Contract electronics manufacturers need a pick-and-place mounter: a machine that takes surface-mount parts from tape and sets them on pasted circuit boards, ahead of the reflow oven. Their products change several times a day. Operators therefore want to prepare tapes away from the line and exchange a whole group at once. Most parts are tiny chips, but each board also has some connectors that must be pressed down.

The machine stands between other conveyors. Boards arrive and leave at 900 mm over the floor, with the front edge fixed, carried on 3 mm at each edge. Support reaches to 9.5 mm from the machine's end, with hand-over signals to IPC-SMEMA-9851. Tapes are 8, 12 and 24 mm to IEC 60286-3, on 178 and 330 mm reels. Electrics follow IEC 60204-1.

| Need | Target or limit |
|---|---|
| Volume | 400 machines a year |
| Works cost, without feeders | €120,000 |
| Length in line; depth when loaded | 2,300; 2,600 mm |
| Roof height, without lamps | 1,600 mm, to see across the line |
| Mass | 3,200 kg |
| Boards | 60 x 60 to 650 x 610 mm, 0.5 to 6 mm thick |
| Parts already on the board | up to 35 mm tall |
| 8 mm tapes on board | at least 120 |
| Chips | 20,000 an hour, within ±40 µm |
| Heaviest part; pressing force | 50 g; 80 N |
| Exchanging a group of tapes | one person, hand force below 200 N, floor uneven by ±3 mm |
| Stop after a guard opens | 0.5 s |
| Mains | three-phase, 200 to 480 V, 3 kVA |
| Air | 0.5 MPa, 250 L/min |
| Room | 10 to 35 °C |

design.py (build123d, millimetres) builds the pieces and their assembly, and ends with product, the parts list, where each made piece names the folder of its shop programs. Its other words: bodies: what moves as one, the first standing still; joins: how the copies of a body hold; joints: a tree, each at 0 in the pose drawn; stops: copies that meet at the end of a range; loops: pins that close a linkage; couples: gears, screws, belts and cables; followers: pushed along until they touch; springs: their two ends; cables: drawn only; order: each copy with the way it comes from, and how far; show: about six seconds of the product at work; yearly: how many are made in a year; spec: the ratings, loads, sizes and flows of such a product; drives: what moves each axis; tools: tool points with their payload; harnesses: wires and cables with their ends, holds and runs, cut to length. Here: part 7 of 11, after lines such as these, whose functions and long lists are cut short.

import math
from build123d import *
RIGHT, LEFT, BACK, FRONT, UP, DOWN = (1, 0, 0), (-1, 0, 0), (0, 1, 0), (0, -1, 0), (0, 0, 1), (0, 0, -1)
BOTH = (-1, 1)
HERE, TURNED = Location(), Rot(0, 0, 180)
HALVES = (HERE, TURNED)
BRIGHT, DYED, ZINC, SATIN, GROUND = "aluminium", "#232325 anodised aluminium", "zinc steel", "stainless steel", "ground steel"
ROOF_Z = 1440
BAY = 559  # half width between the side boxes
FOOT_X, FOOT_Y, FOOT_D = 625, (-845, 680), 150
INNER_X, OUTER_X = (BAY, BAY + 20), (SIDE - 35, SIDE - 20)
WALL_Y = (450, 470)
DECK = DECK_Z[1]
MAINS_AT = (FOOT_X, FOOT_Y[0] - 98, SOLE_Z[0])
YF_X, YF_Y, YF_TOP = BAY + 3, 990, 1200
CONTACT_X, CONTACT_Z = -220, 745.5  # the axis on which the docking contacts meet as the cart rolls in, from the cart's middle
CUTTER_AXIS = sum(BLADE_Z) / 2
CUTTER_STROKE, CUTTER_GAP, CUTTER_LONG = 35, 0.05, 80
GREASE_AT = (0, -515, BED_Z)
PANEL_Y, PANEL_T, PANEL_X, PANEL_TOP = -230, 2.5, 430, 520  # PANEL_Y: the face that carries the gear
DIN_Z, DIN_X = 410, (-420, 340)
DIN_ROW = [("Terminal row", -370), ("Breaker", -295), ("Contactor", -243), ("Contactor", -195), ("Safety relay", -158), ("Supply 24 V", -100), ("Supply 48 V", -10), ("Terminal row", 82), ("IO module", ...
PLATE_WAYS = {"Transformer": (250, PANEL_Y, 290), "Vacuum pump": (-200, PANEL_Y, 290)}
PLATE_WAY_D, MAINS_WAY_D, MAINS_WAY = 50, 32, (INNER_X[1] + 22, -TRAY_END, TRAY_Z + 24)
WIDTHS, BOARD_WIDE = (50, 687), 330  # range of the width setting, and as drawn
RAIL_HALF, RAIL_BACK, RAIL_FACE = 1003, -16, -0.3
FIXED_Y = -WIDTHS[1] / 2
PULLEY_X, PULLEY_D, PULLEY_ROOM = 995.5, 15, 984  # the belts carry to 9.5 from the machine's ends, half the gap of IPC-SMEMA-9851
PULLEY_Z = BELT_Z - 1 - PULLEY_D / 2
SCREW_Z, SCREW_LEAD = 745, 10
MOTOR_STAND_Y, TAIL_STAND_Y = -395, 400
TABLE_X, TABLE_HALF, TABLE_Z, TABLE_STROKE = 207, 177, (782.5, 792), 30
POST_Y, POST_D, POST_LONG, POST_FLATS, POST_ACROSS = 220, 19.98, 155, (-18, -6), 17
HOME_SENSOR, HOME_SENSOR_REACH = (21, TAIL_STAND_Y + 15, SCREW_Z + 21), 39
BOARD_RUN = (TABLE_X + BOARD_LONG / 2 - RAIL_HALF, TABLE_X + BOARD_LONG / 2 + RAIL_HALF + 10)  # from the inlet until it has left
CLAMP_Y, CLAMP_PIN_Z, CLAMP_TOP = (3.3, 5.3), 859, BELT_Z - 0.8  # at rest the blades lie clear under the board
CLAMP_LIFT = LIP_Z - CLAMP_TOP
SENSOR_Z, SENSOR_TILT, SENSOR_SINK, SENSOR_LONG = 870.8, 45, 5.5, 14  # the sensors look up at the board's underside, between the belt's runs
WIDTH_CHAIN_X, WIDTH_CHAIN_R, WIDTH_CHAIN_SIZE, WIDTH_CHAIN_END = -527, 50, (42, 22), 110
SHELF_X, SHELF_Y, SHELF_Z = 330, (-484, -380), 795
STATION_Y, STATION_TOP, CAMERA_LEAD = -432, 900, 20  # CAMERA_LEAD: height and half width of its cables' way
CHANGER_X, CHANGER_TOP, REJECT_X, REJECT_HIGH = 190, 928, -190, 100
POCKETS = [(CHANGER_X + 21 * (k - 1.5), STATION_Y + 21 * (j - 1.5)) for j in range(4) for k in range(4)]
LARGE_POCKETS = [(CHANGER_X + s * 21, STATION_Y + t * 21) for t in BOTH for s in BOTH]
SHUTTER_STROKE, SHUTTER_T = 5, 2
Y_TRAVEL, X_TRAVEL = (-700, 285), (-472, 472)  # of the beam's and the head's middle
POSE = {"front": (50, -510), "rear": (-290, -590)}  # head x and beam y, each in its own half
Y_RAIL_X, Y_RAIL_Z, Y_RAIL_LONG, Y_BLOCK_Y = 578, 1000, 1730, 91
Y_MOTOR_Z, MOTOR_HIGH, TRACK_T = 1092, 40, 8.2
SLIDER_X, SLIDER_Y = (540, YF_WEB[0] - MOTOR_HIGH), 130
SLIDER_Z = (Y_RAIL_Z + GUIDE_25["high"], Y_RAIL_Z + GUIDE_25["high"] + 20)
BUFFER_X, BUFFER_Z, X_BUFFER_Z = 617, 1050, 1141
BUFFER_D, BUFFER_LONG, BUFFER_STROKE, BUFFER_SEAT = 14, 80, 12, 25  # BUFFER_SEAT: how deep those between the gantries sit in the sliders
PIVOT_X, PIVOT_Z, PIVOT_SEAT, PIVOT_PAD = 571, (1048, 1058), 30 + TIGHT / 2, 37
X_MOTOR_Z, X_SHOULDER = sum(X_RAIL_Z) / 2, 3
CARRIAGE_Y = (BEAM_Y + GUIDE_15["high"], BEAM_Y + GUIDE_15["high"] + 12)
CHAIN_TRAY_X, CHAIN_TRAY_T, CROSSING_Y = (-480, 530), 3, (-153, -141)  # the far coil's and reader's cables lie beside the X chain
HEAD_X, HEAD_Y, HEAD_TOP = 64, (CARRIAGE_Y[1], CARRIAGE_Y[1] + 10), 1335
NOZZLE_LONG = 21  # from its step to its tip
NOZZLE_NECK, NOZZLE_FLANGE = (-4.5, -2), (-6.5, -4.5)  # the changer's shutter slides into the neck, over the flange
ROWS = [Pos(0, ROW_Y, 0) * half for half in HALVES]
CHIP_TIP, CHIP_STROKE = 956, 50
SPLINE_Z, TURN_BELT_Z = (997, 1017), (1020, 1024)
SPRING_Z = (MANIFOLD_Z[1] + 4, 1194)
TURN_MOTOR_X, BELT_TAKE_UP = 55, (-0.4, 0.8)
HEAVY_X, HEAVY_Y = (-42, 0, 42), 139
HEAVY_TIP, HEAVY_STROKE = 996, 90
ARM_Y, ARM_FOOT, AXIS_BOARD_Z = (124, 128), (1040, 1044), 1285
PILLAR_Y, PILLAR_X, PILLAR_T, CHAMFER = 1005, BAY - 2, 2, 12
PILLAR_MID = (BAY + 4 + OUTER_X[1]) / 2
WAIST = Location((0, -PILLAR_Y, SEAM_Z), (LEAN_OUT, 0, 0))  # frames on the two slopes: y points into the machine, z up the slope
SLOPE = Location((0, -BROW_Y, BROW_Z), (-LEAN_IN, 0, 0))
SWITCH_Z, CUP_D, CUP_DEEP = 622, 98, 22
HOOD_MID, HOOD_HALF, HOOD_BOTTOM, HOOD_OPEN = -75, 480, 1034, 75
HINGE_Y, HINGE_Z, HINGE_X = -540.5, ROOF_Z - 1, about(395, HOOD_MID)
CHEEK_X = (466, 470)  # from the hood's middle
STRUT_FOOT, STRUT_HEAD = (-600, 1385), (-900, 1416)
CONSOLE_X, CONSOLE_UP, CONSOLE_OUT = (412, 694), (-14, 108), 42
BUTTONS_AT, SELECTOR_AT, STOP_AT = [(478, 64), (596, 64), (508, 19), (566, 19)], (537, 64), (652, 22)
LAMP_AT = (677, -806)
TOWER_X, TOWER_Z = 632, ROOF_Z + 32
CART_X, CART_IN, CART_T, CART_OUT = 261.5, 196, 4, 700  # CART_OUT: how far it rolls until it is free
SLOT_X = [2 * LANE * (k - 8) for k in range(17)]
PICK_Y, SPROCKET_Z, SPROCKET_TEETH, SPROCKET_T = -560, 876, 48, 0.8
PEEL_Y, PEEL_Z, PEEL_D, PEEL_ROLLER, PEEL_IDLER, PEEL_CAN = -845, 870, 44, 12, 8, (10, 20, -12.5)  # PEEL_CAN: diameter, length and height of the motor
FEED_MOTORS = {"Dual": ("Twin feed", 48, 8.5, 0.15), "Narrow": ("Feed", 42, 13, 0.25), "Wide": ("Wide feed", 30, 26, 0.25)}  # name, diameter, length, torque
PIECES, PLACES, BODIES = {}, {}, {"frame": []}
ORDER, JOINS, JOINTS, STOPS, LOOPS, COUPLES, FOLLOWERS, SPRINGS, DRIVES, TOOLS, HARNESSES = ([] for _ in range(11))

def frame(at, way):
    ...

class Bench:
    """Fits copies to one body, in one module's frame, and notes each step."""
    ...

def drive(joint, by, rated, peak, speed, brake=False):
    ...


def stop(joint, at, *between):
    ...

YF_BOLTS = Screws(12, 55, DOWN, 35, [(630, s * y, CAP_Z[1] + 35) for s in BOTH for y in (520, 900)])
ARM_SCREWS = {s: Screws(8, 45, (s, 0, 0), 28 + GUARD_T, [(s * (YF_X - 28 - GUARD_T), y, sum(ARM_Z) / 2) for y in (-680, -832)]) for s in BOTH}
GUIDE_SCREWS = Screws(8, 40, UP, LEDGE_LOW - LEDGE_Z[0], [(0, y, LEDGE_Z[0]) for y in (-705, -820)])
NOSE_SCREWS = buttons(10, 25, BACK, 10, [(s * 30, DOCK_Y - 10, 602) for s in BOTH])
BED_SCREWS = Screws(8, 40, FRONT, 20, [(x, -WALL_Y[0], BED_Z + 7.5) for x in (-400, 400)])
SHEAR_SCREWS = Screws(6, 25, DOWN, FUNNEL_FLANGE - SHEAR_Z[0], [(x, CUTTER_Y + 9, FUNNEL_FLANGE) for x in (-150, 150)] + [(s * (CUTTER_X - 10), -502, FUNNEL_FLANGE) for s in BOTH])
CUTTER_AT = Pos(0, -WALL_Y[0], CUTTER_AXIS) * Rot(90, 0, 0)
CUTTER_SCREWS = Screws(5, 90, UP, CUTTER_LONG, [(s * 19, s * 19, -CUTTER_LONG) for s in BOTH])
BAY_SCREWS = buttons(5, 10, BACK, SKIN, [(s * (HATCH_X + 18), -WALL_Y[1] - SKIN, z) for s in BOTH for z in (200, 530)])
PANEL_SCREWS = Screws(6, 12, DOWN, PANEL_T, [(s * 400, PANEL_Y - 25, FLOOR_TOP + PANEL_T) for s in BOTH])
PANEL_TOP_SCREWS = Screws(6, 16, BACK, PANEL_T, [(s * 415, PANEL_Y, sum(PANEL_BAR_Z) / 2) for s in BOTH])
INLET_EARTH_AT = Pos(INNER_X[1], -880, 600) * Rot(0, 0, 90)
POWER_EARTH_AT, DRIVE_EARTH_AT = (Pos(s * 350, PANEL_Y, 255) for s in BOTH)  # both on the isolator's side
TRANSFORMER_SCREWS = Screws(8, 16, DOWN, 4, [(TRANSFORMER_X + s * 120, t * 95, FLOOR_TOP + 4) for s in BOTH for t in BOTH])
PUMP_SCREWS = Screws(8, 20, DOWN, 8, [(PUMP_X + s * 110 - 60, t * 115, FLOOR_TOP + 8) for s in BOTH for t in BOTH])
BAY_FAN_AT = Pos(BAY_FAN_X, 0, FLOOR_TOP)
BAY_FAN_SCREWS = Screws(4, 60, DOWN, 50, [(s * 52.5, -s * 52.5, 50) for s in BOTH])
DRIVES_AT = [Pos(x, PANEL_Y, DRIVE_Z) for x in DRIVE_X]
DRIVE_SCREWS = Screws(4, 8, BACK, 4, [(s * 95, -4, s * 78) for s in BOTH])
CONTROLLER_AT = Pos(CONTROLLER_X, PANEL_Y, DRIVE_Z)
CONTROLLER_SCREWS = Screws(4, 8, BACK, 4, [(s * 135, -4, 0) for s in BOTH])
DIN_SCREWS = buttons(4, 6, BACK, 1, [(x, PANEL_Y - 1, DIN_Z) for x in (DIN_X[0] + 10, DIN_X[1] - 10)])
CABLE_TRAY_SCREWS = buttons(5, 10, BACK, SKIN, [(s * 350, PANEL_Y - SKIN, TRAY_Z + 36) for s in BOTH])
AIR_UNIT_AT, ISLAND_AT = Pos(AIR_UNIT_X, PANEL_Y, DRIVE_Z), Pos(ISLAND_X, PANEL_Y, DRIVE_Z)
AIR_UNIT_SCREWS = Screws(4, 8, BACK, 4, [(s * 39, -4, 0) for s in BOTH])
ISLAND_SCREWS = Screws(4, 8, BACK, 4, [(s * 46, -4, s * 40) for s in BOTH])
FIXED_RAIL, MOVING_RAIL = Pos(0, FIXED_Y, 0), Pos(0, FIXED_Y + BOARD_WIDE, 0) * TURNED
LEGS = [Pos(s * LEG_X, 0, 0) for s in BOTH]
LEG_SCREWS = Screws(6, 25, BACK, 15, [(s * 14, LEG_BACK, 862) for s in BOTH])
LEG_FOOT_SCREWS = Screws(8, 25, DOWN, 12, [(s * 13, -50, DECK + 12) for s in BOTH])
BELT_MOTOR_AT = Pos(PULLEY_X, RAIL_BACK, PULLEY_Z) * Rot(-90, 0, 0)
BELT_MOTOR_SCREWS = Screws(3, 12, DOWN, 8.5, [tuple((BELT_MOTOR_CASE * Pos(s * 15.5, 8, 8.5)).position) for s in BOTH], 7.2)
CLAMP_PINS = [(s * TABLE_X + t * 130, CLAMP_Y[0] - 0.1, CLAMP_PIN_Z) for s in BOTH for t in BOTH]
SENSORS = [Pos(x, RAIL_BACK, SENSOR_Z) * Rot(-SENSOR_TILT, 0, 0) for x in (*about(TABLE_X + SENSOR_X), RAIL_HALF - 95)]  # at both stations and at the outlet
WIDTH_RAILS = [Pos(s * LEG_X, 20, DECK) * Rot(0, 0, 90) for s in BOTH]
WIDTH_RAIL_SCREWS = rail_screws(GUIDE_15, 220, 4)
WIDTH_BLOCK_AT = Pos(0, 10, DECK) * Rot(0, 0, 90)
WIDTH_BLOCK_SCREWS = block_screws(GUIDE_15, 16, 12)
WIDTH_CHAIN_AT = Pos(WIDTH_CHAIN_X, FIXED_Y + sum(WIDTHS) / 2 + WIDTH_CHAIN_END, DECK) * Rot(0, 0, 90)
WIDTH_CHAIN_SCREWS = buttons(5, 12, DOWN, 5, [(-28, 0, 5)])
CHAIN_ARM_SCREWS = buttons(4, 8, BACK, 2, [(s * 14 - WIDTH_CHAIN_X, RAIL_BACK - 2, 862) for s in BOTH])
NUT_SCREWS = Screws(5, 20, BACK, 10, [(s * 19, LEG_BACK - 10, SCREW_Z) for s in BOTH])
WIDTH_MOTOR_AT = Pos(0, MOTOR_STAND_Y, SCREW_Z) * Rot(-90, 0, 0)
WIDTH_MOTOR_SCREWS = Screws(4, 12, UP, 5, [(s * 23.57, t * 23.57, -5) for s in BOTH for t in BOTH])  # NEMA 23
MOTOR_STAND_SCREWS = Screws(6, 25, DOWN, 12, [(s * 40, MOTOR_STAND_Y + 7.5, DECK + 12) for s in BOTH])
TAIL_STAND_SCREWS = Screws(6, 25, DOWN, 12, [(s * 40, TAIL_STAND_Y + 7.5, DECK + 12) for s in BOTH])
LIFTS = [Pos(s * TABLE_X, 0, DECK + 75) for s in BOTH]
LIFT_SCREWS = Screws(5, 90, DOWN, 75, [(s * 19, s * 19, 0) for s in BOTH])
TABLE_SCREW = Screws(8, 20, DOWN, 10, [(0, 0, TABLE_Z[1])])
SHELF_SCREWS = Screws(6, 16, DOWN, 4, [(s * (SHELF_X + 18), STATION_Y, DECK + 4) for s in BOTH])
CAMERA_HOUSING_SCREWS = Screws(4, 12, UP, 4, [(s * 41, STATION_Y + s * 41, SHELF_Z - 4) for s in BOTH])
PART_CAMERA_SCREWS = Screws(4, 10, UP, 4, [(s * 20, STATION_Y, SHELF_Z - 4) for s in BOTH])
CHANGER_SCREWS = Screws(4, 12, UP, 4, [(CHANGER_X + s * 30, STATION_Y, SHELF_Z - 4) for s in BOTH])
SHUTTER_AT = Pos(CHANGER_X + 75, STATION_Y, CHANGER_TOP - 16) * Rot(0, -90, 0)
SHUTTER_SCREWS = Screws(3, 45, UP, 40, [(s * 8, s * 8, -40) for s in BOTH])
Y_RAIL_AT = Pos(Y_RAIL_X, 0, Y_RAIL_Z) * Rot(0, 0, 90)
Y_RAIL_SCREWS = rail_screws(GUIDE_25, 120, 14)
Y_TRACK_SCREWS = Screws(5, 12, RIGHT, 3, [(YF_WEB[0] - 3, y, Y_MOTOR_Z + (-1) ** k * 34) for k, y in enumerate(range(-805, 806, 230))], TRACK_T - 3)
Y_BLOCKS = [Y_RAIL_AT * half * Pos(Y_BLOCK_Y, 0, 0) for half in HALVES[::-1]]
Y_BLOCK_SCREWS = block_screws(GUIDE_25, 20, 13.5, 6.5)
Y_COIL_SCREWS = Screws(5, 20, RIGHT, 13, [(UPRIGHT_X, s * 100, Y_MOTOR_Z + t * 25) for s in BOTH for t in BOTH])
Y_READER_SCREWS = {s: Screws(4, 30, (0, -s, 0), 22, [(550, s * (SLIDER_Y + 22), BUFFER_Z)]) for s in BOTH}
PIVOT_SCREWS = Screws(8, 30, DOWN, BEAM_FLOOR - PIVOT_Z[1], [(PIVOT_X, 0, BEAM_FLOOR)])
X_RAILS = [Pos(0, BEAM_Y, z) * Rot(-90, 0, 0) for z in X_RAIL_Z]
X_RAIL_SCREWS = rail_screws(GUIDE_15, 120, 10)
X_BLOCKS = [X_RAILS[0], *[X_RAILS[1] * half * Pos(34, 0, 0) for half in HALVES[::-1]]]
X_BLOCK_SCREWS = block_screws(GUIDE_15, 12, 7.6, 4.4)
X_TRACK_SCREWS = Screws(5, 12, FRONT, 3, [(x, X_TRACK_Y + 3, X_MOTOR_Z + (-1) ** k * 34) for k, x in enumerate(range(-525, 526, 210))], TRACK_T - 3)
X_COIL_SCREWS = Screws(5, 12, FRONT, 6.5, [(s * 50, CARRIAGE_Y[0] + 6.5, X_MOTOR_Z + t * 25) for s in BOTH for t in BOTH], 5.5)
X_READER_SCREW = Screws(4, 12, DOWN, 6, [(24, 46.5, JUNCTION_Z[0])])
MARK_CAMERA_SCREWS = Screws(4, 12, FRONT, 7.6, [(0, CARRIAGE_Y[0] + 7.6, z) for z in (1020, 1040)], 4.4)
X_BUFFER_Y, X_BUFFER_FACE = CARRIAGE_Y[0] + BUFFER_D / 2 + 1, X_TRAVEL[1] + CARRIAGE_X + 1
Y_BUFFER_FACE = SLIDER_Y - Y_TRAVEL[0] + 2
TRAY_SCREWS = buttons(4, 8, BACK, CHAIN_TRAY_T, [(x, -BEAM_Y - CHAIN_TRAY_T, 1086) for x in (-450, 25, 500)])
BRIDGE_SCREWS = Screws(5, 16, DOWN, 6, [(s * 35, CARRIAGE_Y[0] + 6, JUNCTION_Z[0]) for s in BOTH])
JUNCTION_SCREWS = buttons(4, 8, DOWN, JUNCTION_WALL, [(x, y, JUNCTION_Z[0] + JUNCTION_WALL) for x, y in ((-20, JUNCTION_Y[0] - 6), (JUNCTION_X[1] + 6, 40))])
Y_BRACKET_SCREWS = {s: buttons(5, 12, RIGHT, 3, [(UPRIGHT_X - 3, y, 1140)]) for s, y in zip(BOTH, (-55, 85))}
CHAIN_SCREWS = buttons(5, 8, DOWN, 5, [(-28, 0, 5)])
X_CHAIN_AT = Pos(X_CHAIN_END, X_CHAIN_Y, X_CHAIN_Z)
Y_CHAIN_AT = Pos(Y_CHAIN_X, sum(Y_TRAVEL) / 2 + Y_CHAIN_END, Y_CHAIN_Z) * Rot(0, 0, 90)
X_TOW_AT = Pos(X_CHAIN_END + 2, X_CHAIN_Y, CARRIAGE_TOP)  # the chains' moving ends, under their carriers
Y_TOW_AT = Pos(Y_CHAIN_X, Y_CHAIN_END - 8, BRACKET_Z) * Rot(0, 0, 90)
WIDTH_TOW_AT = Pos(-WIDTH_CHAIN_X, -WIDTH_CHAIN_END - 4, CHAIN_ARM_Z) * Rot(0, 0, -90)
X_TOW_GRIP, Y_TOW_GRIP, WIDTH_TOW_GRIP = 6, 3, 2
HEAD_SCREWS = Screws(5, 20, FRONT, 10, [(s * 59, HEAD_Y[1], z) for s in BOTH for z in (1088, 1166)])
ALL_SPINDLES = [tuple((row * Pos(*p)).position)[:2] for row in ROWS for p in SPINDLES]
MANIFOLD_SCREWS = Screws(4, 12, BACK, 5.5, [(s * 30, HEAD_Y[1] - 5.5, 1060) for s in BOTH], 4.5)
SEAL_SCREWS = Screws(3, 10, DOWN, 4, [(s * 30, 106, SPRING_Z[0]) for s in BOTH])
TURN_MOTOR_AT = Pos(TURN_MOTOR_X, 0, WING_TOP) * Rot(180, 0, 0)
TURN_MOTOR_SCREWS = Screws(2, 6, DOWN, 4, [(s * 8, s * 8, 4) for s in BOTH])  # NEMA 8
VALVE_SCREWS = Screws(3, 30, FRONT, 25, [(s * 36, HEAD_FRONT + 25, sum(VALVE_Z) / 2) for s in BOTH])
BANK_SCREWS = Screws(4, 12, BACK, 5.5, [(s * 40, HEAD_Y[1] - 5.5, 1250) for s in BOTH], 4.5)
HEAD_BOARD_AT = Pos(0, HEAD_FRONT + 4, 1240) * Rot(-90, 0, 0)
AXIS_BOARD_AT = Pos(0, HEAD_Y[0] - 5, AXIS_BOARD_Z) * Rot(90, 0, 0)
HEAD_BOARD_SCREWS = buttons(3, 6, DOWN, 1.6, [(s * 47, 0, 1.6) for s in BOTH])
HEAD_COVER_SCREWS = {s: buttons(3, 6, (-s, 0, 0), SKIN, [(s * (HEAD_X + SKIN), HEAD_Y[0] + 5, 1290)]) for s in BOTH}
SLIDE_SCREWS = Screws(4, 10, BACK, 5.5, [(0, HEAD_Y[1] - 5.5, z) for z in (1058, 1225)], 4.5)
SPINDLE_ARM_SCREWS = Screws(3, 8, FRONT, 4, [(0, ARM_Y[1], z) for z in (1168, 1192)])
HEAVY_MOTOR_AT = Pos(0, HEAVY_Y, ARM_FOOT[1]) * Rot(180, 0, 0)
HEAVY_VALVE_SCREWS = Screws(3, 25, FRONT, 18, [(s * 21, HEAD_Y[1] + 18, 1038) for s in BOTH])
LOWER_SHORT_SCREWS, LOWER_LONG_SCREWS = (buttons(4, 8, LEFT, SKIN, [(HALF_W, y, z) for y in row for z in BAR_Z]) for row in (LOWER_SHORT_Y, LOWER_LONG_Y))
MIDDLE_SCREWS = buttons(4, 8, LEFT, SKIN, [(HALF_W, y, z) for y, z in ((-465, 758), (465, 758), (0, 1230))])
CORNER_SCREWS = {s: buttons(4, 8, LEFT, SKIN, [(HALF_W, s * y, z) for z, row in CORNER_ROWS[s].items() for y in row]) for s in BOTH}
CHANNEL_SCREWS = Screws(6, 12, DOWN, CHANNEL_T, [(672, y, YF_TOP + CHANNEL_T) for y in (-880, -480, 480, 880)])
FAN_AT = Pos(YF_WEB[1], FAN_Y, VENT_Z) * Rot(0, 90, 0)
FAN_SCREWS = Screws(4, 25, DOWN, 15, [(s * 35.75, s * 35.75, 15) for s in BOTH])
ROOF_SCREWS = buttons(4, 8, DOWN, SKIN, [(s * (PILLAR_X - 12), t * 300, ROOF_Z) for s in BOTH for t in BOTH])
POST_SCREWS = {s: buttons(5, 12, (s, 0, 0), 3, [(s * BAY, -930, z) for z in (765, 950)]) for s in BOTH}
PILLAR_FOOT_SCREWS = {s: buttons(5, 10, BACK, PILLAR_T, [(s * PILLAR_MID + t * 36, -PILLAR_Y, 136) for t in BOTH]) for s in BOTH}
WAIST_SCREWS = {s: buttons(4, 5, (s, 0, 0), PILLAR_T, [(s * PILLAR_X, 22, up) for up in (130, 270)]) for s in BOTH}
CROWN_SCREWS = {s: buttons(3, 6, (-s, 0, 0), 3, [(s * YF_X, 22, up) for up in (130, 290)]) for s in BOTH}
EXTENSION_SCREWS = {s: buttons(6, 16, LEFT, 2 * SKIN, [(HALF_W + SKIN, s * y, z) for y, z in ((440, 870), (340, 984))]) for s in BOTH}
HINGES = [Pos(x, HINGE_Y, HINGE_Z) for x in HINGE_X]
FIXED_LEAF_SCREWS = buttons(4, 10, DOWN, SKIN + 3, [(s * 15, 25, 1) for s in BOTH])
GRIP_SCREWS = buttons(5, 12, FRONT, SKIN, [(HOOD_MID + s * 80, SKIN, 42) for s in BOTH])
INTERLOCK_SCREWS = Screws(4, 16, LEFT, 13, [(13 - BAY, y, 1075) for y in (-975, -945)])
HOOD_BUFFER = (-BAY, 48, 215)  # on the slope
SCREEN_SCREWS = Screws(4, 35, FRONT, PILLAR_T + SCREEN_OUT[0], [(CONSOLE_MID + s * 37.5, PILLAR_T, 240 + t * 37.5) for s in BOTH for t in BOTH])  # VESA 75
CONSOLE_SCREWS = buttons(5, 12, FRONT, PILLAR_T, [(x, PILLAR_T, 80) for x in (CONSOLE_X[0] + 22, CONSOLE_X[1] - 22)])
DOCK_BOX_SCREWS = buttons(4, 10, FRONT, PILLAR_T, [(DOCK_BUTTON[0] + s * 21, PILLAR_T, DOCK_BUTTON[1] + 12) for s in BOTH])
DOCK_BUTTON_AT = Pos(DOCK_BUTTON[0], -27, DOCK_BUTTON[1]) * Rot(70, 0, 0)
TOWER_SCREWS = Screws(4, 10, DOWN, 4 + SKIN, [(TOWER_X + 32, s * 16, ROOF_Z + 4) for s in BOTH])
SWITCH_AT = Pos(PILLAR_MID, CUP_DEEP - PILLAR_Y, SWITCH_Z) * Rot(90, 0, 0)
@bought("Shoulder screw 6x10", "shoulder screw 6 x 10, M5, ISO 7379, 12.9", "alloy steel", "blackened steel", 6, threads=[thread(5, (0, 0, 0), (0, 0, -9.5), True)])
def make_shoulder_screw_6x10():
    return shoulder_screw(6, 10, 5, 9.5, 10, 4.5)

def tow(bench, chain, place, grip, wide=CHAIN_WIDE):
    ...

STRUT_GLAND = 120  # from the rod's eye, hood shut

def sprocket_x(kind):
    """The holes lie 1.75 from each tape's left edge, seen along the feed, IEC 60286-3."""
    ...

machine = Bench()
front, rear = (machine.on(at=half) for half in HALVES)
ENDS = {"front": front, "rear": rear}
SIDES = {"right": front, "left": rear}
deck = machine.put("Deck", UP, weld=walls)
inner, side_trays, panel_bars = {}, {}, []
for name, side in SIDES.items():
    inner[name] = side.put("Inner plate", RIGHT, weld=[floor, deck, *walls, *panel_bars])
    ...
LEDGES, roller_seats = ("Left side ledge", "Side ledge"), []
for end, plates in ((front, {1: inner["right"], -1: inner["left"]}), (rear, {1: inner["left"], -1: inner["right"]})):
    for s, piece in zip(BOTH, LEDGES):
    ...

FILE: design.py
PIECES["Chain nut"] = {"bought": "ISO7040 M5", "finish": ZINC}
machine.row("Levelling foot", [Pos(s * FOOT_X, y, 0) for s in BOTH for y in FOOT_Y], DOWN)
machine.put("Mains gland", DOWN, 20, Pos(*MAINS_AT))
machine.put("Tray grommet", [(0, -60, 0), (PILLAR_MID - MAINS_WAY[0], 0, SWITCH_Z - MAINS_WAY[2]), (0, -300, 0)], at=frame(MAINS_WAY, BACK), snap=side_trays["right"])
machine.put("Earth bar", [(PILLAR_MID - INNER_X[1], 0, 0), (0, -300, 0)], at=INLET_EARTH_AT)

# Docks
for end, ledge, seats in roller_seats:
    end.row("Dock roller", [Pos(*seat) for seat in seats], UP, press=ledge)
for end in ENDS.values():
    end.row("Dock contact", [Pos(s * CART_X + CONTACT_X, 0, 0) for s in BOTH], UP)
    end.put("Centre guide", UP)
    end.screw(GUIDE_SCREWS)
    end.put("Dock nose", FRONT)
    end.screw(NOSE_SCREWS)

# Tape cutters
OUT_OF_HATCH = (0, -1200, 0)
UNDER_THE_DOCK = [(0, -10, 0), (0, 0, 38), (0, -350, 0), (0, 0, -80), (0, -900, 0)]
for name, end in ENDS.items():
    cutter = end.aside()
    cutter.put("Cutter bed")
    cutter.put("Grease nipple", DOWN, at=Pos(*GREASE_AT))
    cutter.put("Cutter blade", UP, body=f"{name} blade")
    cutter.put("Shear plate", UP)
    cutter.put("Tape funnel", UP)
    cutter.screw(SHEAR_SCREWS)
    end.mount(f"{name} cutter", cutter, [(0, -10, 0), (0, 0, -350), (0, -600, 0)])
    end.screw(BED_SCREWS, then=[(0, 0, -250), OUT_OF_HATCH])
    by = end.unit("Cutter cylinder", "Cutter rod", f"{name} blade", [(0, 50, 0), (0, 0, -250), OUT_OF_HATCH], at=CUTTER_AT)
    end.screw(CUTTER_SCREWS, within=[CUTTER_AT], then=[(0, 0, -250), OUT_OF_HATCH])
    drive(end.joint(f"{name} cutter", "slide", f"{name} blade", (0, -WALL_Y[1], CUTTER_AXIS), FRONT, (0, CUTTER_STROKE)), by, 560, 630, 150)

# Electrics
machine.put("Bay fan", [(0, 0, 60), (-200, 0, 0), OUT_OF_HATCH], at=BAY_FAN_AT)
machine.screw(BAY_FAN_SCREWS, within=[BAY_FAN_AT], then=[(-200, 0, 0), OUT_OF_HATCH])
machine.put("Transformer", [(0, 0, 38), OUT_OF_HATCH])
machine.put("Vacuum pump", [(0, 0, 38), OUT_OF_HATCH])
machine.screw(TRANSFORMER_SCREWS, PUMP_SCREWS, then=[(0, 0, 300), OUT_OF_HATCH])
panel = front.aside()
panel.put("Drive plate")
panel.row("Servo drive", DRIVES_AT, FRONT)
panel.screw(DRIVE_SCREWS, within=DRIVES_AT)
panel.put("Controller", FRONT, at=CONTROLLER_AT)
panel.screw(CONTROLLER_SCREWS, within=[CONTROLLER_AT])
panel.put("Valve island", FRONT, at=ISLAND_AT)
panel.screw(ISLAND_SCREWS, within=[ISLAND_AT])
panel.put("Earth bar", FRONT, at=DRIVE_EARTH_AT)
front.mount("drive panel", panel, UNDER_THE_DOCK)
front.screw(PANEL_SCREWS, PANEL_TOP_SCREWS, then=[(0, 0, 40), OUT_OF_HATCH])
panel = rear.aside()
panel.row("Plate grommet", [frame(way, BACK) for way in PLATE_WAYS.values()], FRONT, snap=panel.put("Power plate"))
din_rail = panel.put("DIN rail", FRONT)
panel.screw(DIN_SCREWS)
panel.put("Earth bar", FRONT, at=POWER_EARTH_AT)
for piece, x in DIN_ROW:
    panel.put(piece, FRONT, at=Pos(x, PANEL_Y - 7.5, DIN_Z), snap=din_rail)
panel.put("Air unit", FRONT, at=AIR_UNIT_AT)
panel.screw(AIR_UNIT_SCREWS, within=[AIR_UNIT_AT])
rear.mount("power panel", panel, UNDER_THE_DOCK)
rear.screw(PANEL_SCREWS, PANEL_TOP_SCREWS, then=[(0, 0, 40), OUT_OF_HATCH])
for end in ENDS.values():
    end.put("Cable tray", FRONT, 260)
    end.screw(CABLE_TRAY_SCREWS)

# Lift tables
tables = {}
for s, hand, lift in zip(BOTH, ("left", "right"), LIFTS):
    station, body = machine.on(at=Pos(s * TABLE_X, 0, 0)), f"{hand} table"
    station.row("Ball bush", [Pos(0, t * POST_Y, DECK) for t in BOTH], UP, press=deck)
    by = machine.unit("Lift cylinder", "Lift rod", body, UP, at=lift)
    machine.screw(LIFT_SCREWS, within=[lift])
    table = station.aside(body)
    tables[s] = table.put("Lift table")
    table.row("Table post", [Pos(0, t * POST_Y, TABLE_Z[0]) for t in BOTH], DOWN)
    station.mount(body, table, UP, 180)
    station.on(body).screw(TABLE_SCREW)
    if s < 0:  # set under the board that is in work
        station.on(body).row("Support pin", [Pos(t * 70, FIXED_Y + BOARD_WIDE / 2, TABLE_Z[1]) for t in BOTH], UP, magnet=tables[s])
    drive(station.joint(f"{hand} lift", "slide", body, (0, 0, TABLE_Z[0]), UP, (0, TABLE_STROKE)), by, 560, 630, 150)
    TOOLS.append({"on": tables[s], "at": station.point((0, 0, TABLE_Z[1])), "payload_kg": 3})

# Width drive and legs
moving = machine.on("moving rail", MOVING_RAIL)
for rail, leg in zip(WIDTH_RAILS, LEGS[::-1]):
    machine.step([machine.copy("Width rail", rail), moving.copy("Width block", leg * WIDTH_BLOCK_AT)], UP)
    machine.screw(WIDTH_RAIL_SCREWS, within=[rail])
    moving.put("Sliding leg", UP, at=leg)
    moving.screw(WIDTH_BLOCK_SCREWS, within=[leg * WIDTH_BLOCK_AT])
fixed = machine.on(at=FIXED_RAIL)
fixed.row("Fixed leg", LEGS, UP)
fixed.screw(LEG_FOOT_SCREWS, within=LEGS)
PIECES["Tail bearing outer"] = PIECES["Tail bearing inner"] = {"bought": "BEARING 6000"}
spindle = machine.aside()
nut_side = spindle.on("moving rail", MOVING_RAIL)
motor, screw, nut = spindle.step([spindle.copy("Width motor", WIDTH_MOTOR_AT), spindle.copy("Width screw", WIDTH_MOTOR_AT, "width screw"), nut_side.copy("Width nut")])
spindle.put("Motor stand", [(0, 5, 0), (0, 0, -70)])
spindle.screw(WIDTH_MOTOR_SCREWS, within=[WIDTH_MOTOR_AT])
nut_side.put("Nut leg", [(0, 55, 0), (0, 0, 60)])
nut_side.screw(NUT_SCREWS)
tail_at = frame((0, TAIL_STAND_Y, SCREW_Z), BACK)
outer_ring, _ = spindle.step([spindle.copy("Tail bearing outer", tail_at), spindle.copy("Tail bearing inner", tail_at, "width screw", press=screw)], BACK)
spindle.put("Tail stand", BACK, press=outer_ring)
spindle.put("Width sensor", BACK, at=frame(HOME_SENSOR, FRONT))
machine.mount("width drive", spindle, UP, 200)
machine.screw(MOTOR_STAND_SCREWS, TAIL_STAND_SCREWS)
machine.put("Width chain", UP, 150, WIDTH_CHAIN_AT)
machine.screw(WIDTH_CHAIN_SCREWS, within=[WIDTH_CHAIN_AT], then=[(0, 0, 30), (80, 0, 0), (0, 0, 300)])
drive(machine.joint("width", "slide", "moving rail", (0, FIXED_Y + BOARD_WIDE, SCREW_Z), BACK, [w - BOARD_WIDE for w in WIDTHS], after={"board feed": BOARD_RUN[1]}), (motor, screw), 400, 670, 100)
machine.joint("width screw", "hinge", "width screw", (0, MOTOR_STAND_Y, SCREW_Z), BACK)
COUPLES.append({"follows": "width screw", "drive": "width", "ratio": -360 / SCREW_LEAD, "between": [screw, nut], "unit": True})

# Conveyor rails
for name, seat, legs, hand in (("fixed", fixed, LEGS, 1), ("moving", moving, [*LEGS, HERE], -1)):
    rail = seat.aside()
    section = rail.put("Conveyor rail")
    by = rail.unit("Belt motor", "Belt motor shaft", f"{name} drive pulley", FRONT, at=BELT_MOTOR_AT)
    rail.screw(BELT_MOTOR_SCREWS, within=[BELT_MOTOR_AT])
    pulley = rail.put("Drive pulley", BACK, at=BELT_MOTOR_AT * Pos(0, 0, -RAIL_BACK), body=f"{name} drive pulley", glue=by[1])
    idler = rail.put("Idler pulley", BACK, at=frame((-PULLEY_X, 0, PULLEY_Z), BACK), body=f"{name} idler")
    rail.put("Shoulder screw 6x10", BACK, at=frame((-PULLEY_X, -0.3, PULLEY_Z), BACK))
    loop, = rail.step([rail.copy("Conveyor belt")], in_place="wound")
    drive(rail.joint(f"{name} belt", "hinge", f"{name} drive pulley", (PULLEY_X, 0, PULLEY_Z), (0, hand, 0)), by, 0.27, 0.38, 3600)
    rail.joint(f"{name} idler", "hinge", f"{name} idler", (-PULLEY_X, 0, PULLEY_Z), (0, hand, 0))
    COUPLES.append({"follows": f"{name} idler", "drive": f"{name} belt", "between": [idler, pulley], "belt": loop})
    for s, side in zip(BOTH, ("left", "right")):
        body = f"{name} {side} clamp"
        blade = rail.put("Clamp blade", BACK, at=Pos(s * hand * TABLE_X, 0, 0), body=body)
        pins = rail.row("Blade screw", [frame(p, BACK) for p in CLAMP_PINS if p[0] * s * hand > 0], BACK)
        rail.joint(body, "slide", body, (s * hand * TABLE_X, CLAMP_Y[0], CLAMP_PIN_Z), UP, (0, CLAMP_LIFT))
        FOLLOWERS.append({"joint": body, "between": [blade, tables[s]], "toward": -1})
        stop(body, 0, blade, pins[0])
        stop(body, CLAMP_LIFT, blade, section)
    if seat is fixed:
        rail.row("Board sensor", [at * Pos(0, 0, SENSOR_SINK) for at in SENSORS], tuple(Bench(SENSORS[0]).way(DOWN)))
    else:
        rail.put("Chain arm", FRONT)
        rail.screw(CHAIN_ARM_SCREWS)
        tow(rail, "Width", WIDTH_TOW_AT, WIDTH_TOW_GRIP, WIDTH_CHAIN_SIZE[0])
    seat.mount(f"{name} conveyor rail", rail, UP, 200)
    seat.screw(LEG_SCREWS, within=legs)

# Stations
for name, end in ENDS.items():
    shelf = end.aside()
    plate = shelf.put("Station shelf")
    shelf.put("Part camera", UP)
    lamp = shelf.aside()
    housing = lamp.put("Camera housing")
    lamp.put("Lamp board", UP, at=Pos(0, STATION_Y, STATION_TOP - 30), glue=housing)
    shelf.mount(f"{name} camera lamp", lamp, UP, 90)
    changer, shutter, spare, pocket = ("Nozzle changer", "Changer shutter", "Chip nozzle", POCKETS[0]) if end is front else ("Large nozzle changer", "Large changer shutter", "Cup nozzle", LARGE_POCKETS[0])
    rack = shelf.put(changer, UP)
    shelf.screw(PART_CAMERA_SCREWS, CAMERA_HOUSING_SCREWS, CHANGER_SCREWS)
    shelf.put("Camera glass", UP, at=Pos(0, STATION_Y, STATION_TOP), glue=housing)
    shelf.put(spare, UP, at=Pos(*pocket, CHANGER_TOP - 0.1 - NOZZLE_FLANGE[1]), rests=rack)
    if end is rear:
        shelf.put("Fine nozzle", UP, at=Pos(*LARGE_POCKETS[1], CHANGER_TOP - 0.1 - NOZZLE_FLANGE[1]), rests=rack)
    shelf.put(shutter, [(-SHUTTER_STROKE, 0, 0), (0, 0, 60)], body=f"{name} shutter")
    shelf.put("Blade screw", UP, at=Pos(CHANGER_X, STATION_Y, CHANGER_TOP))
    by = shelf.unit("Shutter cylinder", "Shutter rod", f"{name} shutter", RIGHT, at=SHUTTER_AT)
    shelf.screw(SHUTTER_SCREWS, within=[SHUTTER_AT])
    end.mount(f"{name} stations", shelf, UP, 250)
    end.screw(SHELF_SCREWS)
    end.put("Reject box", UP, 130, Pos(REJECT_X, STATION_Y, SHELF_Z), rests=plate)
    drive(end.joint(f"{name} changer", "slide", f"{name} shutter", (CHANGER_X, STATION_Y, CHANGER_TOP), LEFT, (0, SHUTTER_STROKE)), by, 38, 55, 100)

# Y frames
y_frames = {}
for name, side in SIDES.items():
    y_frames[name] = side.put("Y frame", UP, 300)
    side.screw(YF_BOLTS)

# Y rails, magnets and scales
gantries = {name: end.on(f"{name} beam", Pos(0, POSE[name][1], 0)) for name, end in ENDS.items()}
y_tracks = {}
for name, side in SIDES.items():
    side.put("Y rail", UP, 220, Y_RAIL_AT)
    side.screw(Y_RAIL_SCREWS, within=[Y_RAIL_AT])
    y_tracks[side] = side.put("Y magnet track", UP, 160, glue=y_frames[name])  # bedded in epoxy over its whole back: the coil's pull of 1.7 kN is 0.09 MPa
    side.screw(Y_TRACK_SCREWS)
    side.put("Y scale", LEFT, glue=y_frames[name])

# Sliders, beams and carriages
carriages = {}
for name, gantry in gantries.items():
    head_x, beam_y = POSE[name]
    coils = []
    for s, half, piece in zip(BOTH, HALVES, ("Floating slider", "Fixed slider")):
        seat = gantry.on(at=half)
        seat.row("Y block", Y_BLOCKS, FRONT, 600)
        slider = seat.aside()
        body = slider.put(piece)
        pivot = Pos(PIVOT_X, 0, 0)
        _, inner_ring = slider.unit("Pivot outer ring", "Pivot inner ring", None, DOWN, 100, pivot, press=body)
        slider.put("Pivot nut", DOWN, at=pivot)
        slider.put("Pivot stub", DOWN, at=pivot, press=inner_ring)
        coils.append(slider.put("Y coil", RIGHT, at=HERE if s < 0 else Pos(0, 0, 2 * Y_MOTOR_Z) * Rot(180, 0, 0)))  # both leads leave behind the beam
        slider.screw(Y_COIL_SCREWS)
        seat.mount(f"{name} {piece.lower()}", slider, UP, 250)
        seat.screw(Y_BLOCK_SCREWS, within=Y_BLOCKS)
        seat.put("Y reader", (0, s, 0), at=Pos(0, -(s + 1) * CROSSING_Y[1], 0))
        seat.screw(Y_READER_SCREWS[s])
    beam = gantry.aside()
    section = beam.put("Beam")
    beam.row("X rail", X_RAILS, BACK)
    beam.screw(X_RAIL_SCREWS, within=X_RAILS)
    track = beam.put("X magnet track", BACK, glue=section)
    beam.screw(X_TRACK_SCREWS)
    beam.put("X scale", UP, glue=section)
    beam.put("Chain tray", FRONT)
    beam.screw(TRAY_SCREWS)
    beam.put(f"{name.title()} X chain", [(0, 0, 4), (0, -100, 0)], at=X_CHAIN_AT)
    beam.screw(CHAIN_SCREWS, within=[X_CHAIN_AT], then=[(0, 0, 45), (0, -150, 0)])
    on_rails = beam.on(f"{name} head", Pos(head_x, 0, 0))
    on_rails.row("X block", X_BLOCKS, RIGHT, 1000)
    carriage = on_rails.aside()
    carriage.put("X carriage")
    coil = carriage.put("X coil", FRONT)
    carriage.put("Mark camera", FRONT)
    carriage.screw(X_COIL_SCREWS, MARK_CAMERA_SCREWS)
    on_rails.mount(f"{name} carriage", carriage, BACK)
    on_rails.screw(X_BLOCK_SCREWS, within=X_BLOCKS)
    bridge = on_rails.aside()
    bridge.put("Chain bridge")
    bridge.put("X reader", DOWN)
    bridge.screw(X_READER_SCREW)
    tow(bridge, f"{name.title()} X", X_TOW_AT, X_TOW_GRIP)
    on_rails.mount(f"{name} bridge", bridge, UP)
    on_rails.screw(BRIDGE_SCREWS)
    gantry.mount(f"{name} beam", beam, UP, 250)
    gantry.screw(PIVOT_SCREWS, within=HALVES, then=[(0, 0, 200)])
    for s in BOTH:
        gantry.put("Carriage buffer", [(-s * 20, 0, 0), (0, 0, 200)], at=frame((s * X_BUFFER_FACE, X_BUFFER_Y, X_BUFFER_Z), (-s, 0, 0)))
        gantry.put("Gantry buffer", BACK, at=frame((s * Y_RAIL_X, SLIDER_Y + BUFFER_LONG - BUFFER_SEAT, BUFFER_Z), BACK))  # it meets the other gantry's before the heads can touch
    carriages[name] = gantry.on(f"{name} head", Pos(head_x, 0, 0))
    y_axis = ENDS[name].joint(f"{name} y", "slide", f"{name} beam", (Y_RAIL_X, beam_y, SLIDER_Z[0]), BACK, [y - beam_y for y in Y_TRAVEL])
    drive(y_axis, (y_tracks[ENDS[name]], coils[0]), 840, 1800, 2000)  # a coil of 420 N at each end
    drive(gantry.joint(f"{name} x", "slide", f"{name} head", (head_x, CARRIAGE_Y[0], X_MOTOR_Z), RIGHT, [x - head_x for x in X_TRAVEL]), (track, coil), 210, 450, 2500)
for side in SIDES.values():
    for s in BOTH:
        side.put("Axis buffer", [(0, -s * 65, 0), (0, 0, 250)], at=frame((BUFFER_X, s * Y_BUFFER_FACE, BUFFER_Z), (0, -s, 0)))

# The 16-nozzle head, on the front beam
head = carriages["front"].aside()
head_frame = head.put("Chip head frame")
head.row("Head handle", [Pos(s * 59, 0, HEAD_TOP) for s in BOTH], UP, glue=head_frame)
spindles = [head.on(at=Pos(*p)) for p in ALL_SPINDLES]
nuts = [s.unit("Spline housing", "Spline nut", f"spline nut {k}", UP, press=head_frame)[1] for k, s in enumerate(spindles, 1)]
manifold = head.aside()
manifold.put("Manifold")
turn_pulleys = []
for name, row in zip(("near", "far"), ROWS):
    seat, body = manifold.on(at=row), f"{name} row rotor"
    by = seat.unit("Turn motor", "Turn motor shaft", body, UP, 90, TURN_MOTOR_AT)
    seat.screw(TURN_MOTOR_SCREWS, within=[TURN_MOTOR_AT])
    turn_pulleys.append(seat.put("Turn pulley", DOWN, at=Pos(TURN_MOTOR_X, 0, 0), body=body, glue=by[1]))
    drive(seat.joint(f"{name} row turn", "hinge", body, (TURN_MOTOR_X, 0, TURN_BELT_Z[0]), UP), by, 0.03, 0.09, 1200)
head.mount("manifold", manifold, BACK, 80)
head.screw(MANIFOLD_SCREWS)
turn_belts = [head.step([head.copy("Turn belt", row)], in_place="wound")[0] for row in ROWS]
head.put("Seal plate", UP)
head.screw(SEAL_SCREWS)
head.put("Chip valves", BACK)
head.screw(VALVE_SCREWS)
springs = head.row("Spindle spring", [Pos(*p, SPRING_Z[0]) for p in ALL_SPINDLES], UP)
shafts = head.step([s.copy("Spline shaft", body=f"nozzle {k}") for k, s in enumerate(spindles, 1)], UP, 400)
bank, *rods = head.step([head.copy("Z motor bank"), *[s.copy("Z motor rod", body=f"nozzle {k}") for k, s in enumerate(spindles, 1)]], UP, 180)
head.screw(BANK_SCREWS)
head.put("Chip head board", BACK, at=HEAD_BOARD_AT)
head.screw(HEAD_BOARD_SCREWS, within=[HEAD_BOARD_AT])
step_at = Pos(0, 0, CHIP_TIP + NOZZLE_LONG)
holders = head.step([s.copy("Nozzle holder", step_at, f"nozzle {k}", glue=shafts[k - 1]) for k, s in enumerate(spindles, 1)], DOWN)
nozzles = head.step([s.copy("Medium nozzle" if k <= 2 else "Chip nozzle", step_at, f"nozzle {k}", snap=holders[k - 1]) for k, s in enumerate(spindles, 1)], DOWN)
for k, spindle in enumerate(spindles):
    nut, shaft, row = f"spline nut {k + 1}", f"nozzle {k + 1}", k // 8
    turn = ("near row turn", "far row turn")[row]
    spindle.joint(f"{shaft} turn", "hinge", nut, (0, 0, SPLINE_Z[1]), UP)
    COUPLES.append({"follows": f"{shaft} turn", "drive": turn, "between": [nuts[k], turn_pulleys[row]], "belt": turn_belts[row], "crossed": k % 2 == 1})
    drive(spindle.on(nut).joint(f"{shaft} z", "slide", shaft, (0, 0, SPLINE_Z[1]), DOWN, (0, CHIP_STROKE)), (bank, rods[k]), 5, 15, 1000)
    DRIVES[-1]["with"] = turn  # the round magnet rod also turns in its coils
    SPRINGS.append({"copy": springs[k], "from": ["front head", spindle.point((0, 0, SPRING_Z[0]))], "to": [shaft, spindle.point((0, 0, SPRING_Z[1]))]})
TOOLS.append({"on": nozzles[0], "at": spindles[0].point((0, 0, CHIP_TIP)), "payload_kg": 0.002})
carriages["front"].mount("chip head", head, BACK)
carriages["front"].screw(HEAD_SCREWS, then=[(0, 100, 0), (0, 0, 500)])
carriages["front"].put("Head cover", BACK, 100)
carriages["front"].screw(*HEAD_COVER_SCREWS.values())

# The 3-nozzle head, on the rear beam
head = carriages["rear"].aside()
head.put("Heavy head frame")
head.put("Heavy valves", BACK)
head.screw(HEAVY_VALVE_SCREWS)
for k, (x, piece) in enumerate(zip(HEAVY_X, ("Tube nozzle", "Cup nozzle", "Large nozzle")), 1):
    seat, slide, rotor = head.on(at=Pos(x, 0, 0)), f"heavy slide {k}", f"heavy nozzle {k}"
    by = seat.unit("Z actuator", "Z actuator slide", slide, BACK)
    seat.screw(SLIDE_SCREWS)
    drive(seat.joint(f"heavy {k} z", "slide", slide, (0, 112, 1180), DOWN, (0, HEAVY_STROKE)), by, 140, 400, 500, brake=True)
    arm = seat.aside(slide)
    arm.put("Spindle arm")
    by = arm.unit("Spindle motor", "Spindle motor shaft", rotor, UP, 200, HEAVY_MOTOR_AT)
    arm.screw(TURN_MOTOR_SCREWS, within=[HEAVY_MOTOR_AT])
    step_at = Pos(0, HEAVY_Y, HEAVY_TIP + NOZZLE_LONG)
    tip = arm.put(piece, DOWN, at=step_at, body=rotor, snap=arm.put("Nozzle holder", DOWN, at=step_at, body=rotor, glue=by[1]))
    drive(arm.joint(f"heavy {k} turn", "hinge", rotor, (0, HEAVY_Y, ARM_FOOT[1]), UP), by, 0.1, 0.3, 1800)
    seat.mount(f"heavy spindle {k}", arm, BACK)
    seat.on(slide).screw(SPINDLE_ARM_SCREWS)
TOOLS.append({"on": tip, "at": arm.point((0, HEAVY_Y, HEAVY_TIP)), "payload_kg": 0.35})
head.put("Heavy head board", FRONT, at=AXIS_BOARD_AT)
head.screw(HEAD_BOARD_SCREWS, within=[AXIS_BOARD_AT])
carriages["rear"].mount("heavy head", head, BACK)
carriages["rear"].screw(HEAD_SCREWS, then=[(0, 100, 0), (0, 0, 500)])

# Roof frame and fans
cage = machine.aside()
tubes = cage.row("Roof tube", HALVES[:1], None)
channels = [cage.on(at=half).put("Roof channel", RIGHT, 200, weld=tubes[0]) for half in HALVES]
tubes.append(cage.on(at=TURNED).put("Roof tube", FRONT, 500, weld=channels))
for half, tube in zip(HALVES, tubes):
    cage.on(at=half).put("Strut lug", FRONT, at=Pos(HOOD_MID - sum(CHEEK_X) / 2, 0, 0), weld=tube)
machine.mount("roof frame", cage, UP, 250)
for side in SIDES.values():
    side.screw(CHANNEL_SCREWS)
    side.put("Fan", RIGHT, at=FAN_AT)
    side.screw(FAN_SCREWS, within=[FAN_AT])

# Y chains, on the roof channels
for name, gantry in gantries.items():
    ENDS[name].put(f"{name.title()} Y chain", [(0, 0, 4), (70, 0, 0), (0, 300, 0), (200, 0, 0), (0, 0, 300)], at=Y_CHAIN_AT)
    ENDS[name].screw(CHAIN_SCREWS, within=[Y_CHAIN_AT], then=[(0, 0, 45), (300, 0, 0), (0, 0, 300)])
    bracket = gantry.aside()
    bracket.put("Chain bracket")
    tow(bracket, f"{name.title()} Y", Y_TOW_AT, Y_TOW_GRIP)
    gantry.mount(f"{name} chain bracket", bracket, [(0, 0, 32), (0, 350, 0), (200, 0, 0), (0, 0, 400)])
    for s, screw in Y_BRACKET_SCREWS.items():
        gantry.screw(screw, within=[TURNED], then=[(100, 0, 0), (0, -s * 60, 0), (0, 0, 120), (0, 300, 0), (0, 0, 300)])

# Dock arms and guards
for end in ENDS.values():
    for s, hand in zip(BOTH, ("left", "right")):
        end.put(f"Dock arm {hand}", (-s, 0, 0))
    end.put("Feeder guard", [(0, 0, 145), (0, -600, 0)])
    for s in BOTH:
        end.screw(ARM_SCREWS[s], then=[(-s * 150, 0, 0), (0, -600, 0)])

# Corner posts
for name, end in ENDS.items():
    for s in BOTH:
        end.put("Corner post", FRONT, 160, Pos((s - 1) / 2 * (BAY + YF_X), 0, 0))
        end.screw(POST_SCREWS[s])
    end.put("Hood interlock", RIGHT)
    end.screw(INTERLOCK_SCREWS)

# Junction covers, over the lines that are laid by now
for carriage in carriages.values():
    carriage.put("Junction cover", [(0, 0, 60), (0, -250, 0), (0, 0, 250)])
    carriage.screw(JUNCTION_SCREWS, then=[(0, 0, 20), (0, -250, 0), (0, 0, 250)])

# Hoods
for name, end in ENDS.items():
    body = f"{name} hood"
    buffer = end.on(at=SLOPE).put("Hood buffer", RIGHT, at=frame(HOOD_BUFFER, RIGHT))
    hood = end.aside(body)
    shell = hood.put("Hood")
    ribs = hood.aside()
    tube = ribs.put("Hood tube")
    stay, _ = (ribs.put(piece, (s, 0, 0), at=Pos(HOOD_MID + s * sum(CHEEK_X) / 2, 0, 0), weld=[tube, shell]) for s, piece in zip(BOTH, ("Stay cheek", "Hood cheek")))
    hood.mount(f"{body} frame", ribs, BACK, 520)
    for hinge in HINGES:
        hood.unit("Hinge moving leaf", "Hinge fixed leaf", "frame", DOWN, at=hinge, weld=shell)
    hood.put("Hood skylight", DOWN, glue=shell)
    hood.on(at=SLOPE).put("Hood window", BACK, glue=shell)
    hood.on(at=SLOPE).put("Hood grip", FRONT)
    hood.screw(GRIP_SCREWS, within=[SLOPE])
    end.mount(body, hood, [(12, 0, 0), (0, -250, 0), (0, 0, 450)])
    strut, seat = f"{name} strut", HOOD_MID - CHEEK_X[0]
    rod = end.on(f"{strut} rod", Plane((seat + 8, *STRUT_FOOT), RIGHT, Vector(0, *STRUT_HEAD) - Vector(0, *STRUT_FOOT)).location)
    way = [(30, 0, 0), (0, 0, -50), (0, 700, 0), (0, 0, 300)]
    pair = end.step([rod.copy("Strut rod"), rod.copy("Strut tube", body=f"{strut} tube")], way)
    for eye, on in ((STRUT_FOOT, "frame"), (STRUT_HEAD, body)):
        end.put("Strut pin", way, at=frame((seat, *eye), RIGHT), body=on)
    end.joint(body, "hinge", body, (HINGE_X[0], HINGE_Y, HINGE_Z), LEFT, (0, HOOD_OPEN), holds_by=pair)
    stop(body, 0, stay, buffer)
    stop(body, HOOD_OPEN, *pair)
    end.joint(f"{strut} swing", "hinge", f"{strut} rod", (seat + 8, *STRUT_FOOT), LEFT)
    rod.joint(f"{strut} stroke", "slide", f"{strut} tube", (0, 0, STRUT_GLAND), UP)
    LOOPS.append({"between": [f"{strut} tube", body], "at": end.point((seat + 8, *STRUT_HEAD)), "axis": end.way(RIGHT)})

# Pillars and consoles
for name, end in ENDS.items():
    foot_at = Pos(0, -PILLAR_Y, 0)
    end.put("Pillar foot left", FRONT, at=foot_at)
    if end is front:
        foot = end.aside()
        cup = foot.put("Switch cup", BACK, at=SWITCH_AT, weld=foot.put("Pillar foot switch", at=foot_at))
        foot.put("Earth tab", BACK, at=SWITCH_AT, weld=cup)
        switch = foot.put("Isolator", BACK, at=SWITCH_AT)
        dial, handle = foot.unit("Isolator dial", "Isolator handle", "isolator handle", FRONT, at=SWITCH_AT)
        end.mount("switch pillar", foot, FRONT, 120)
        end.on(at=SWITCH_AT).joint("isolator", "hinge", "isolator handle", (0, 0, 0), DOWN, (0, 90), holds_by=[switch, handle])
        for at in (0, 90):
            stop("isolator", at, handle, dial)
    else:
        end.put("Pillar foot right", FRONT, at=foot_at)
    end.screw(*PILLAR_FOOT_SCREWS.values())
    waist, slope = end.on(at=WAIST), end.on(at=SLOPE)
    end.put("Pillar waist left", FRONT, at=WAIST)
    cover = waist.aside()
    cover.on(at=DOCK_BUTTON_AT).put("Push button", UP, snap=cover.put("Dock button box"))
    cover.put("Pillar waist right", BACK)
    cover.screw(DOCK_BOX_SCREWS)
    end.mount(f"{name} button pillar", cover, FRONT)
    waist.screw(*WAIST_SCREWS.values())
    end.put("Pillar crown left", FRONT, at=SLOPE)
    keys = slope.aside()
    box = keys.put("Console box")
    seats = [frame((x, -CONSOLE_OUT, up), FRONT) for x, up in (*BUTTONS_AT, SELECTOR_AT, STOP_AT)]
    keys.row("Push button", seats[:4], FRONT, snap=box)
    keys.put("Selector", FRONT, at=seats[4], snap=box)
    pair = keys.unit("Stop button body", "Stop button head", f"{name} stop button", FRONT, at=seats[5])
    keys.put("Panel nut", BACK, at=seats[5])
    press = keys.on(at=seats[5]).joint(f"{name} emergency stop", "slide", f"{name} stop button", (0, 0, 12), DOWN, (0, 5), holds_by=pair)
    for at in (0, 5):
        stop(press, at, *pair)
    console = slope.aside()
    console.put("Console panel", LEFT, at=SLOPE.inverse(), weld=console.put("Pillar crown right"))
    console.mount(f"{name} keys", keys, FRONT)
    console.screw(CONSOLE_SCREWS)
    console.put("Screen mount", FRONT)
    console.unit("Screen housing", "Screen glass", None, FRONT)
    console.screw(SCREEN_SCREWS)
    end.mount(f"{name} console", console, FRONT, 100)
    slope.screw(*CROWN_SCREWS.values())

# Side covers, extensions and lamps
for name, side in SIDES.items():
    for piece, screws in (("Lower cover short", LOWER_SHORT_SCREWS), ("Lower cover long", LOWER_LONG_SCREWS), (f"Middle cover {name}", MIDDLE_SCREWS), ("Corner cover plain", CORNER_SCREWS[1]), ("Corner cover console", CORNER_SCREWS[-1])):
        side.put(piece, RIGHT, 60 if piece.startswith("Lower") else 460)
        side.screw(screws)
    extension = side.aside()
    shell = extension.put("Extension shell", UP, 220, weld=extension.put("Extension tray"))
    side.mount(f"{name} extension", extension, RIGHT, 320)
    for s in BOTH:
        side.screw(EXTENSION_SCREWS[s], then=[(100, 0, 0), (0, -s * 72, 0), (0, 0, 300)])
    side.put("Extension window", UP, glue=shell)
    side.put("Status lamp", UP, at=Pos(*LAMP_AT, ROOF_Z))

# Roof and signal tower
roof = machine.aside()
roof.put("Roof cowl", UP, weld=roof.put("Roof"))
machine.mount("roof", roof, UP, 100)
machine.screw(ROOF_SCREWS)
for end in ENDS.values():
    end.screw(FIXED_LEAF_SCREWS, within=HINGES)
pair = machine.step([machine.copy("Tower foot"), machine.copy("Tower", Pos(TOWER_X, 0, TOWER_Z) * Rot(0, -90, 0), "tower")], UP)
machine.screw(TOWER_SCREWS)
machine.joint("tower", "hinge", "tower", (TOWER_X, 0, TOWER_Z), BACK, (0, 90), holds_by=pair)
for at in (0, 90):
    stop("tower", at, *pair)

# Bay covers
for name, end in ENDS.items():
    cover = end.aside()
    cover.row("Tape chute", [Pos(s * CART_X, 0, 0) for s in BOTH], FRONT, weld=cover.put("Bay cover"))
    end.mount(f"{name} bay cover", cover, FRONT, 200)
    end.screw(BAY_SCREWS)


def fit_feeder(cart, name, slot, kind, table):
    """Builds a feeder and pushes it into its slot."""
    seat = cart.on(at=Pos(SLOT_X[slot], 0, 0))
    feeder = seat.aside()
    body = feeder.put(f"{kind} feeder body", snap=table)
    feeder.put(f"{kind} feeder tail", FRONT, 20, press=body)
    unit, _, _, torque = FEED_MOTORS[kind]
    wheels = [(f"{name} feed {slot + 1}{lane}", Pos(x, PICK_Y, SPROCKET_Z) * half, way) for lane, (x, half, way) in zip("ba", [*zip(sprocket_x(kind), HALVES[::-1], (LEFT, RIGHT))][::-1])]
    (wheel, at, way), *others = wheels
    motor, *sprockets = feeder.unit(f"{unit} motor", f"{unit} sprocket", wheel, way, 50, at, press=body)
    sprockets += [feeder.put(f"{unit} sprocket", way, 20, at, wheel) for wheel, at, way in others]
    for (wheel, at, _), sprocket in zip(wheels, sprockets):
        drive(feeder.joint(wheel, "hinge", wheel, tuple(at.position), LEFT), (motor, sprocket), torque, 2 * torque, 360)
    peel = f"{name} peel {slot + 1}"
    by = feeder.unit(f"{kind} peel motor", f"{kind} peel roller", peel, RIGHT, 50, Pos(0, PEEL_Y, PEEL_Z), press=body)
    drive(feeder.joint(peel, "hinge", peel, (0, PEEL_Y, PEEL_Z), RIGHT), by, 0.02, 0.04, 2000)
    seat.mount(f"{name} feeder {slot + 1}", feeder, FRONT, 480)
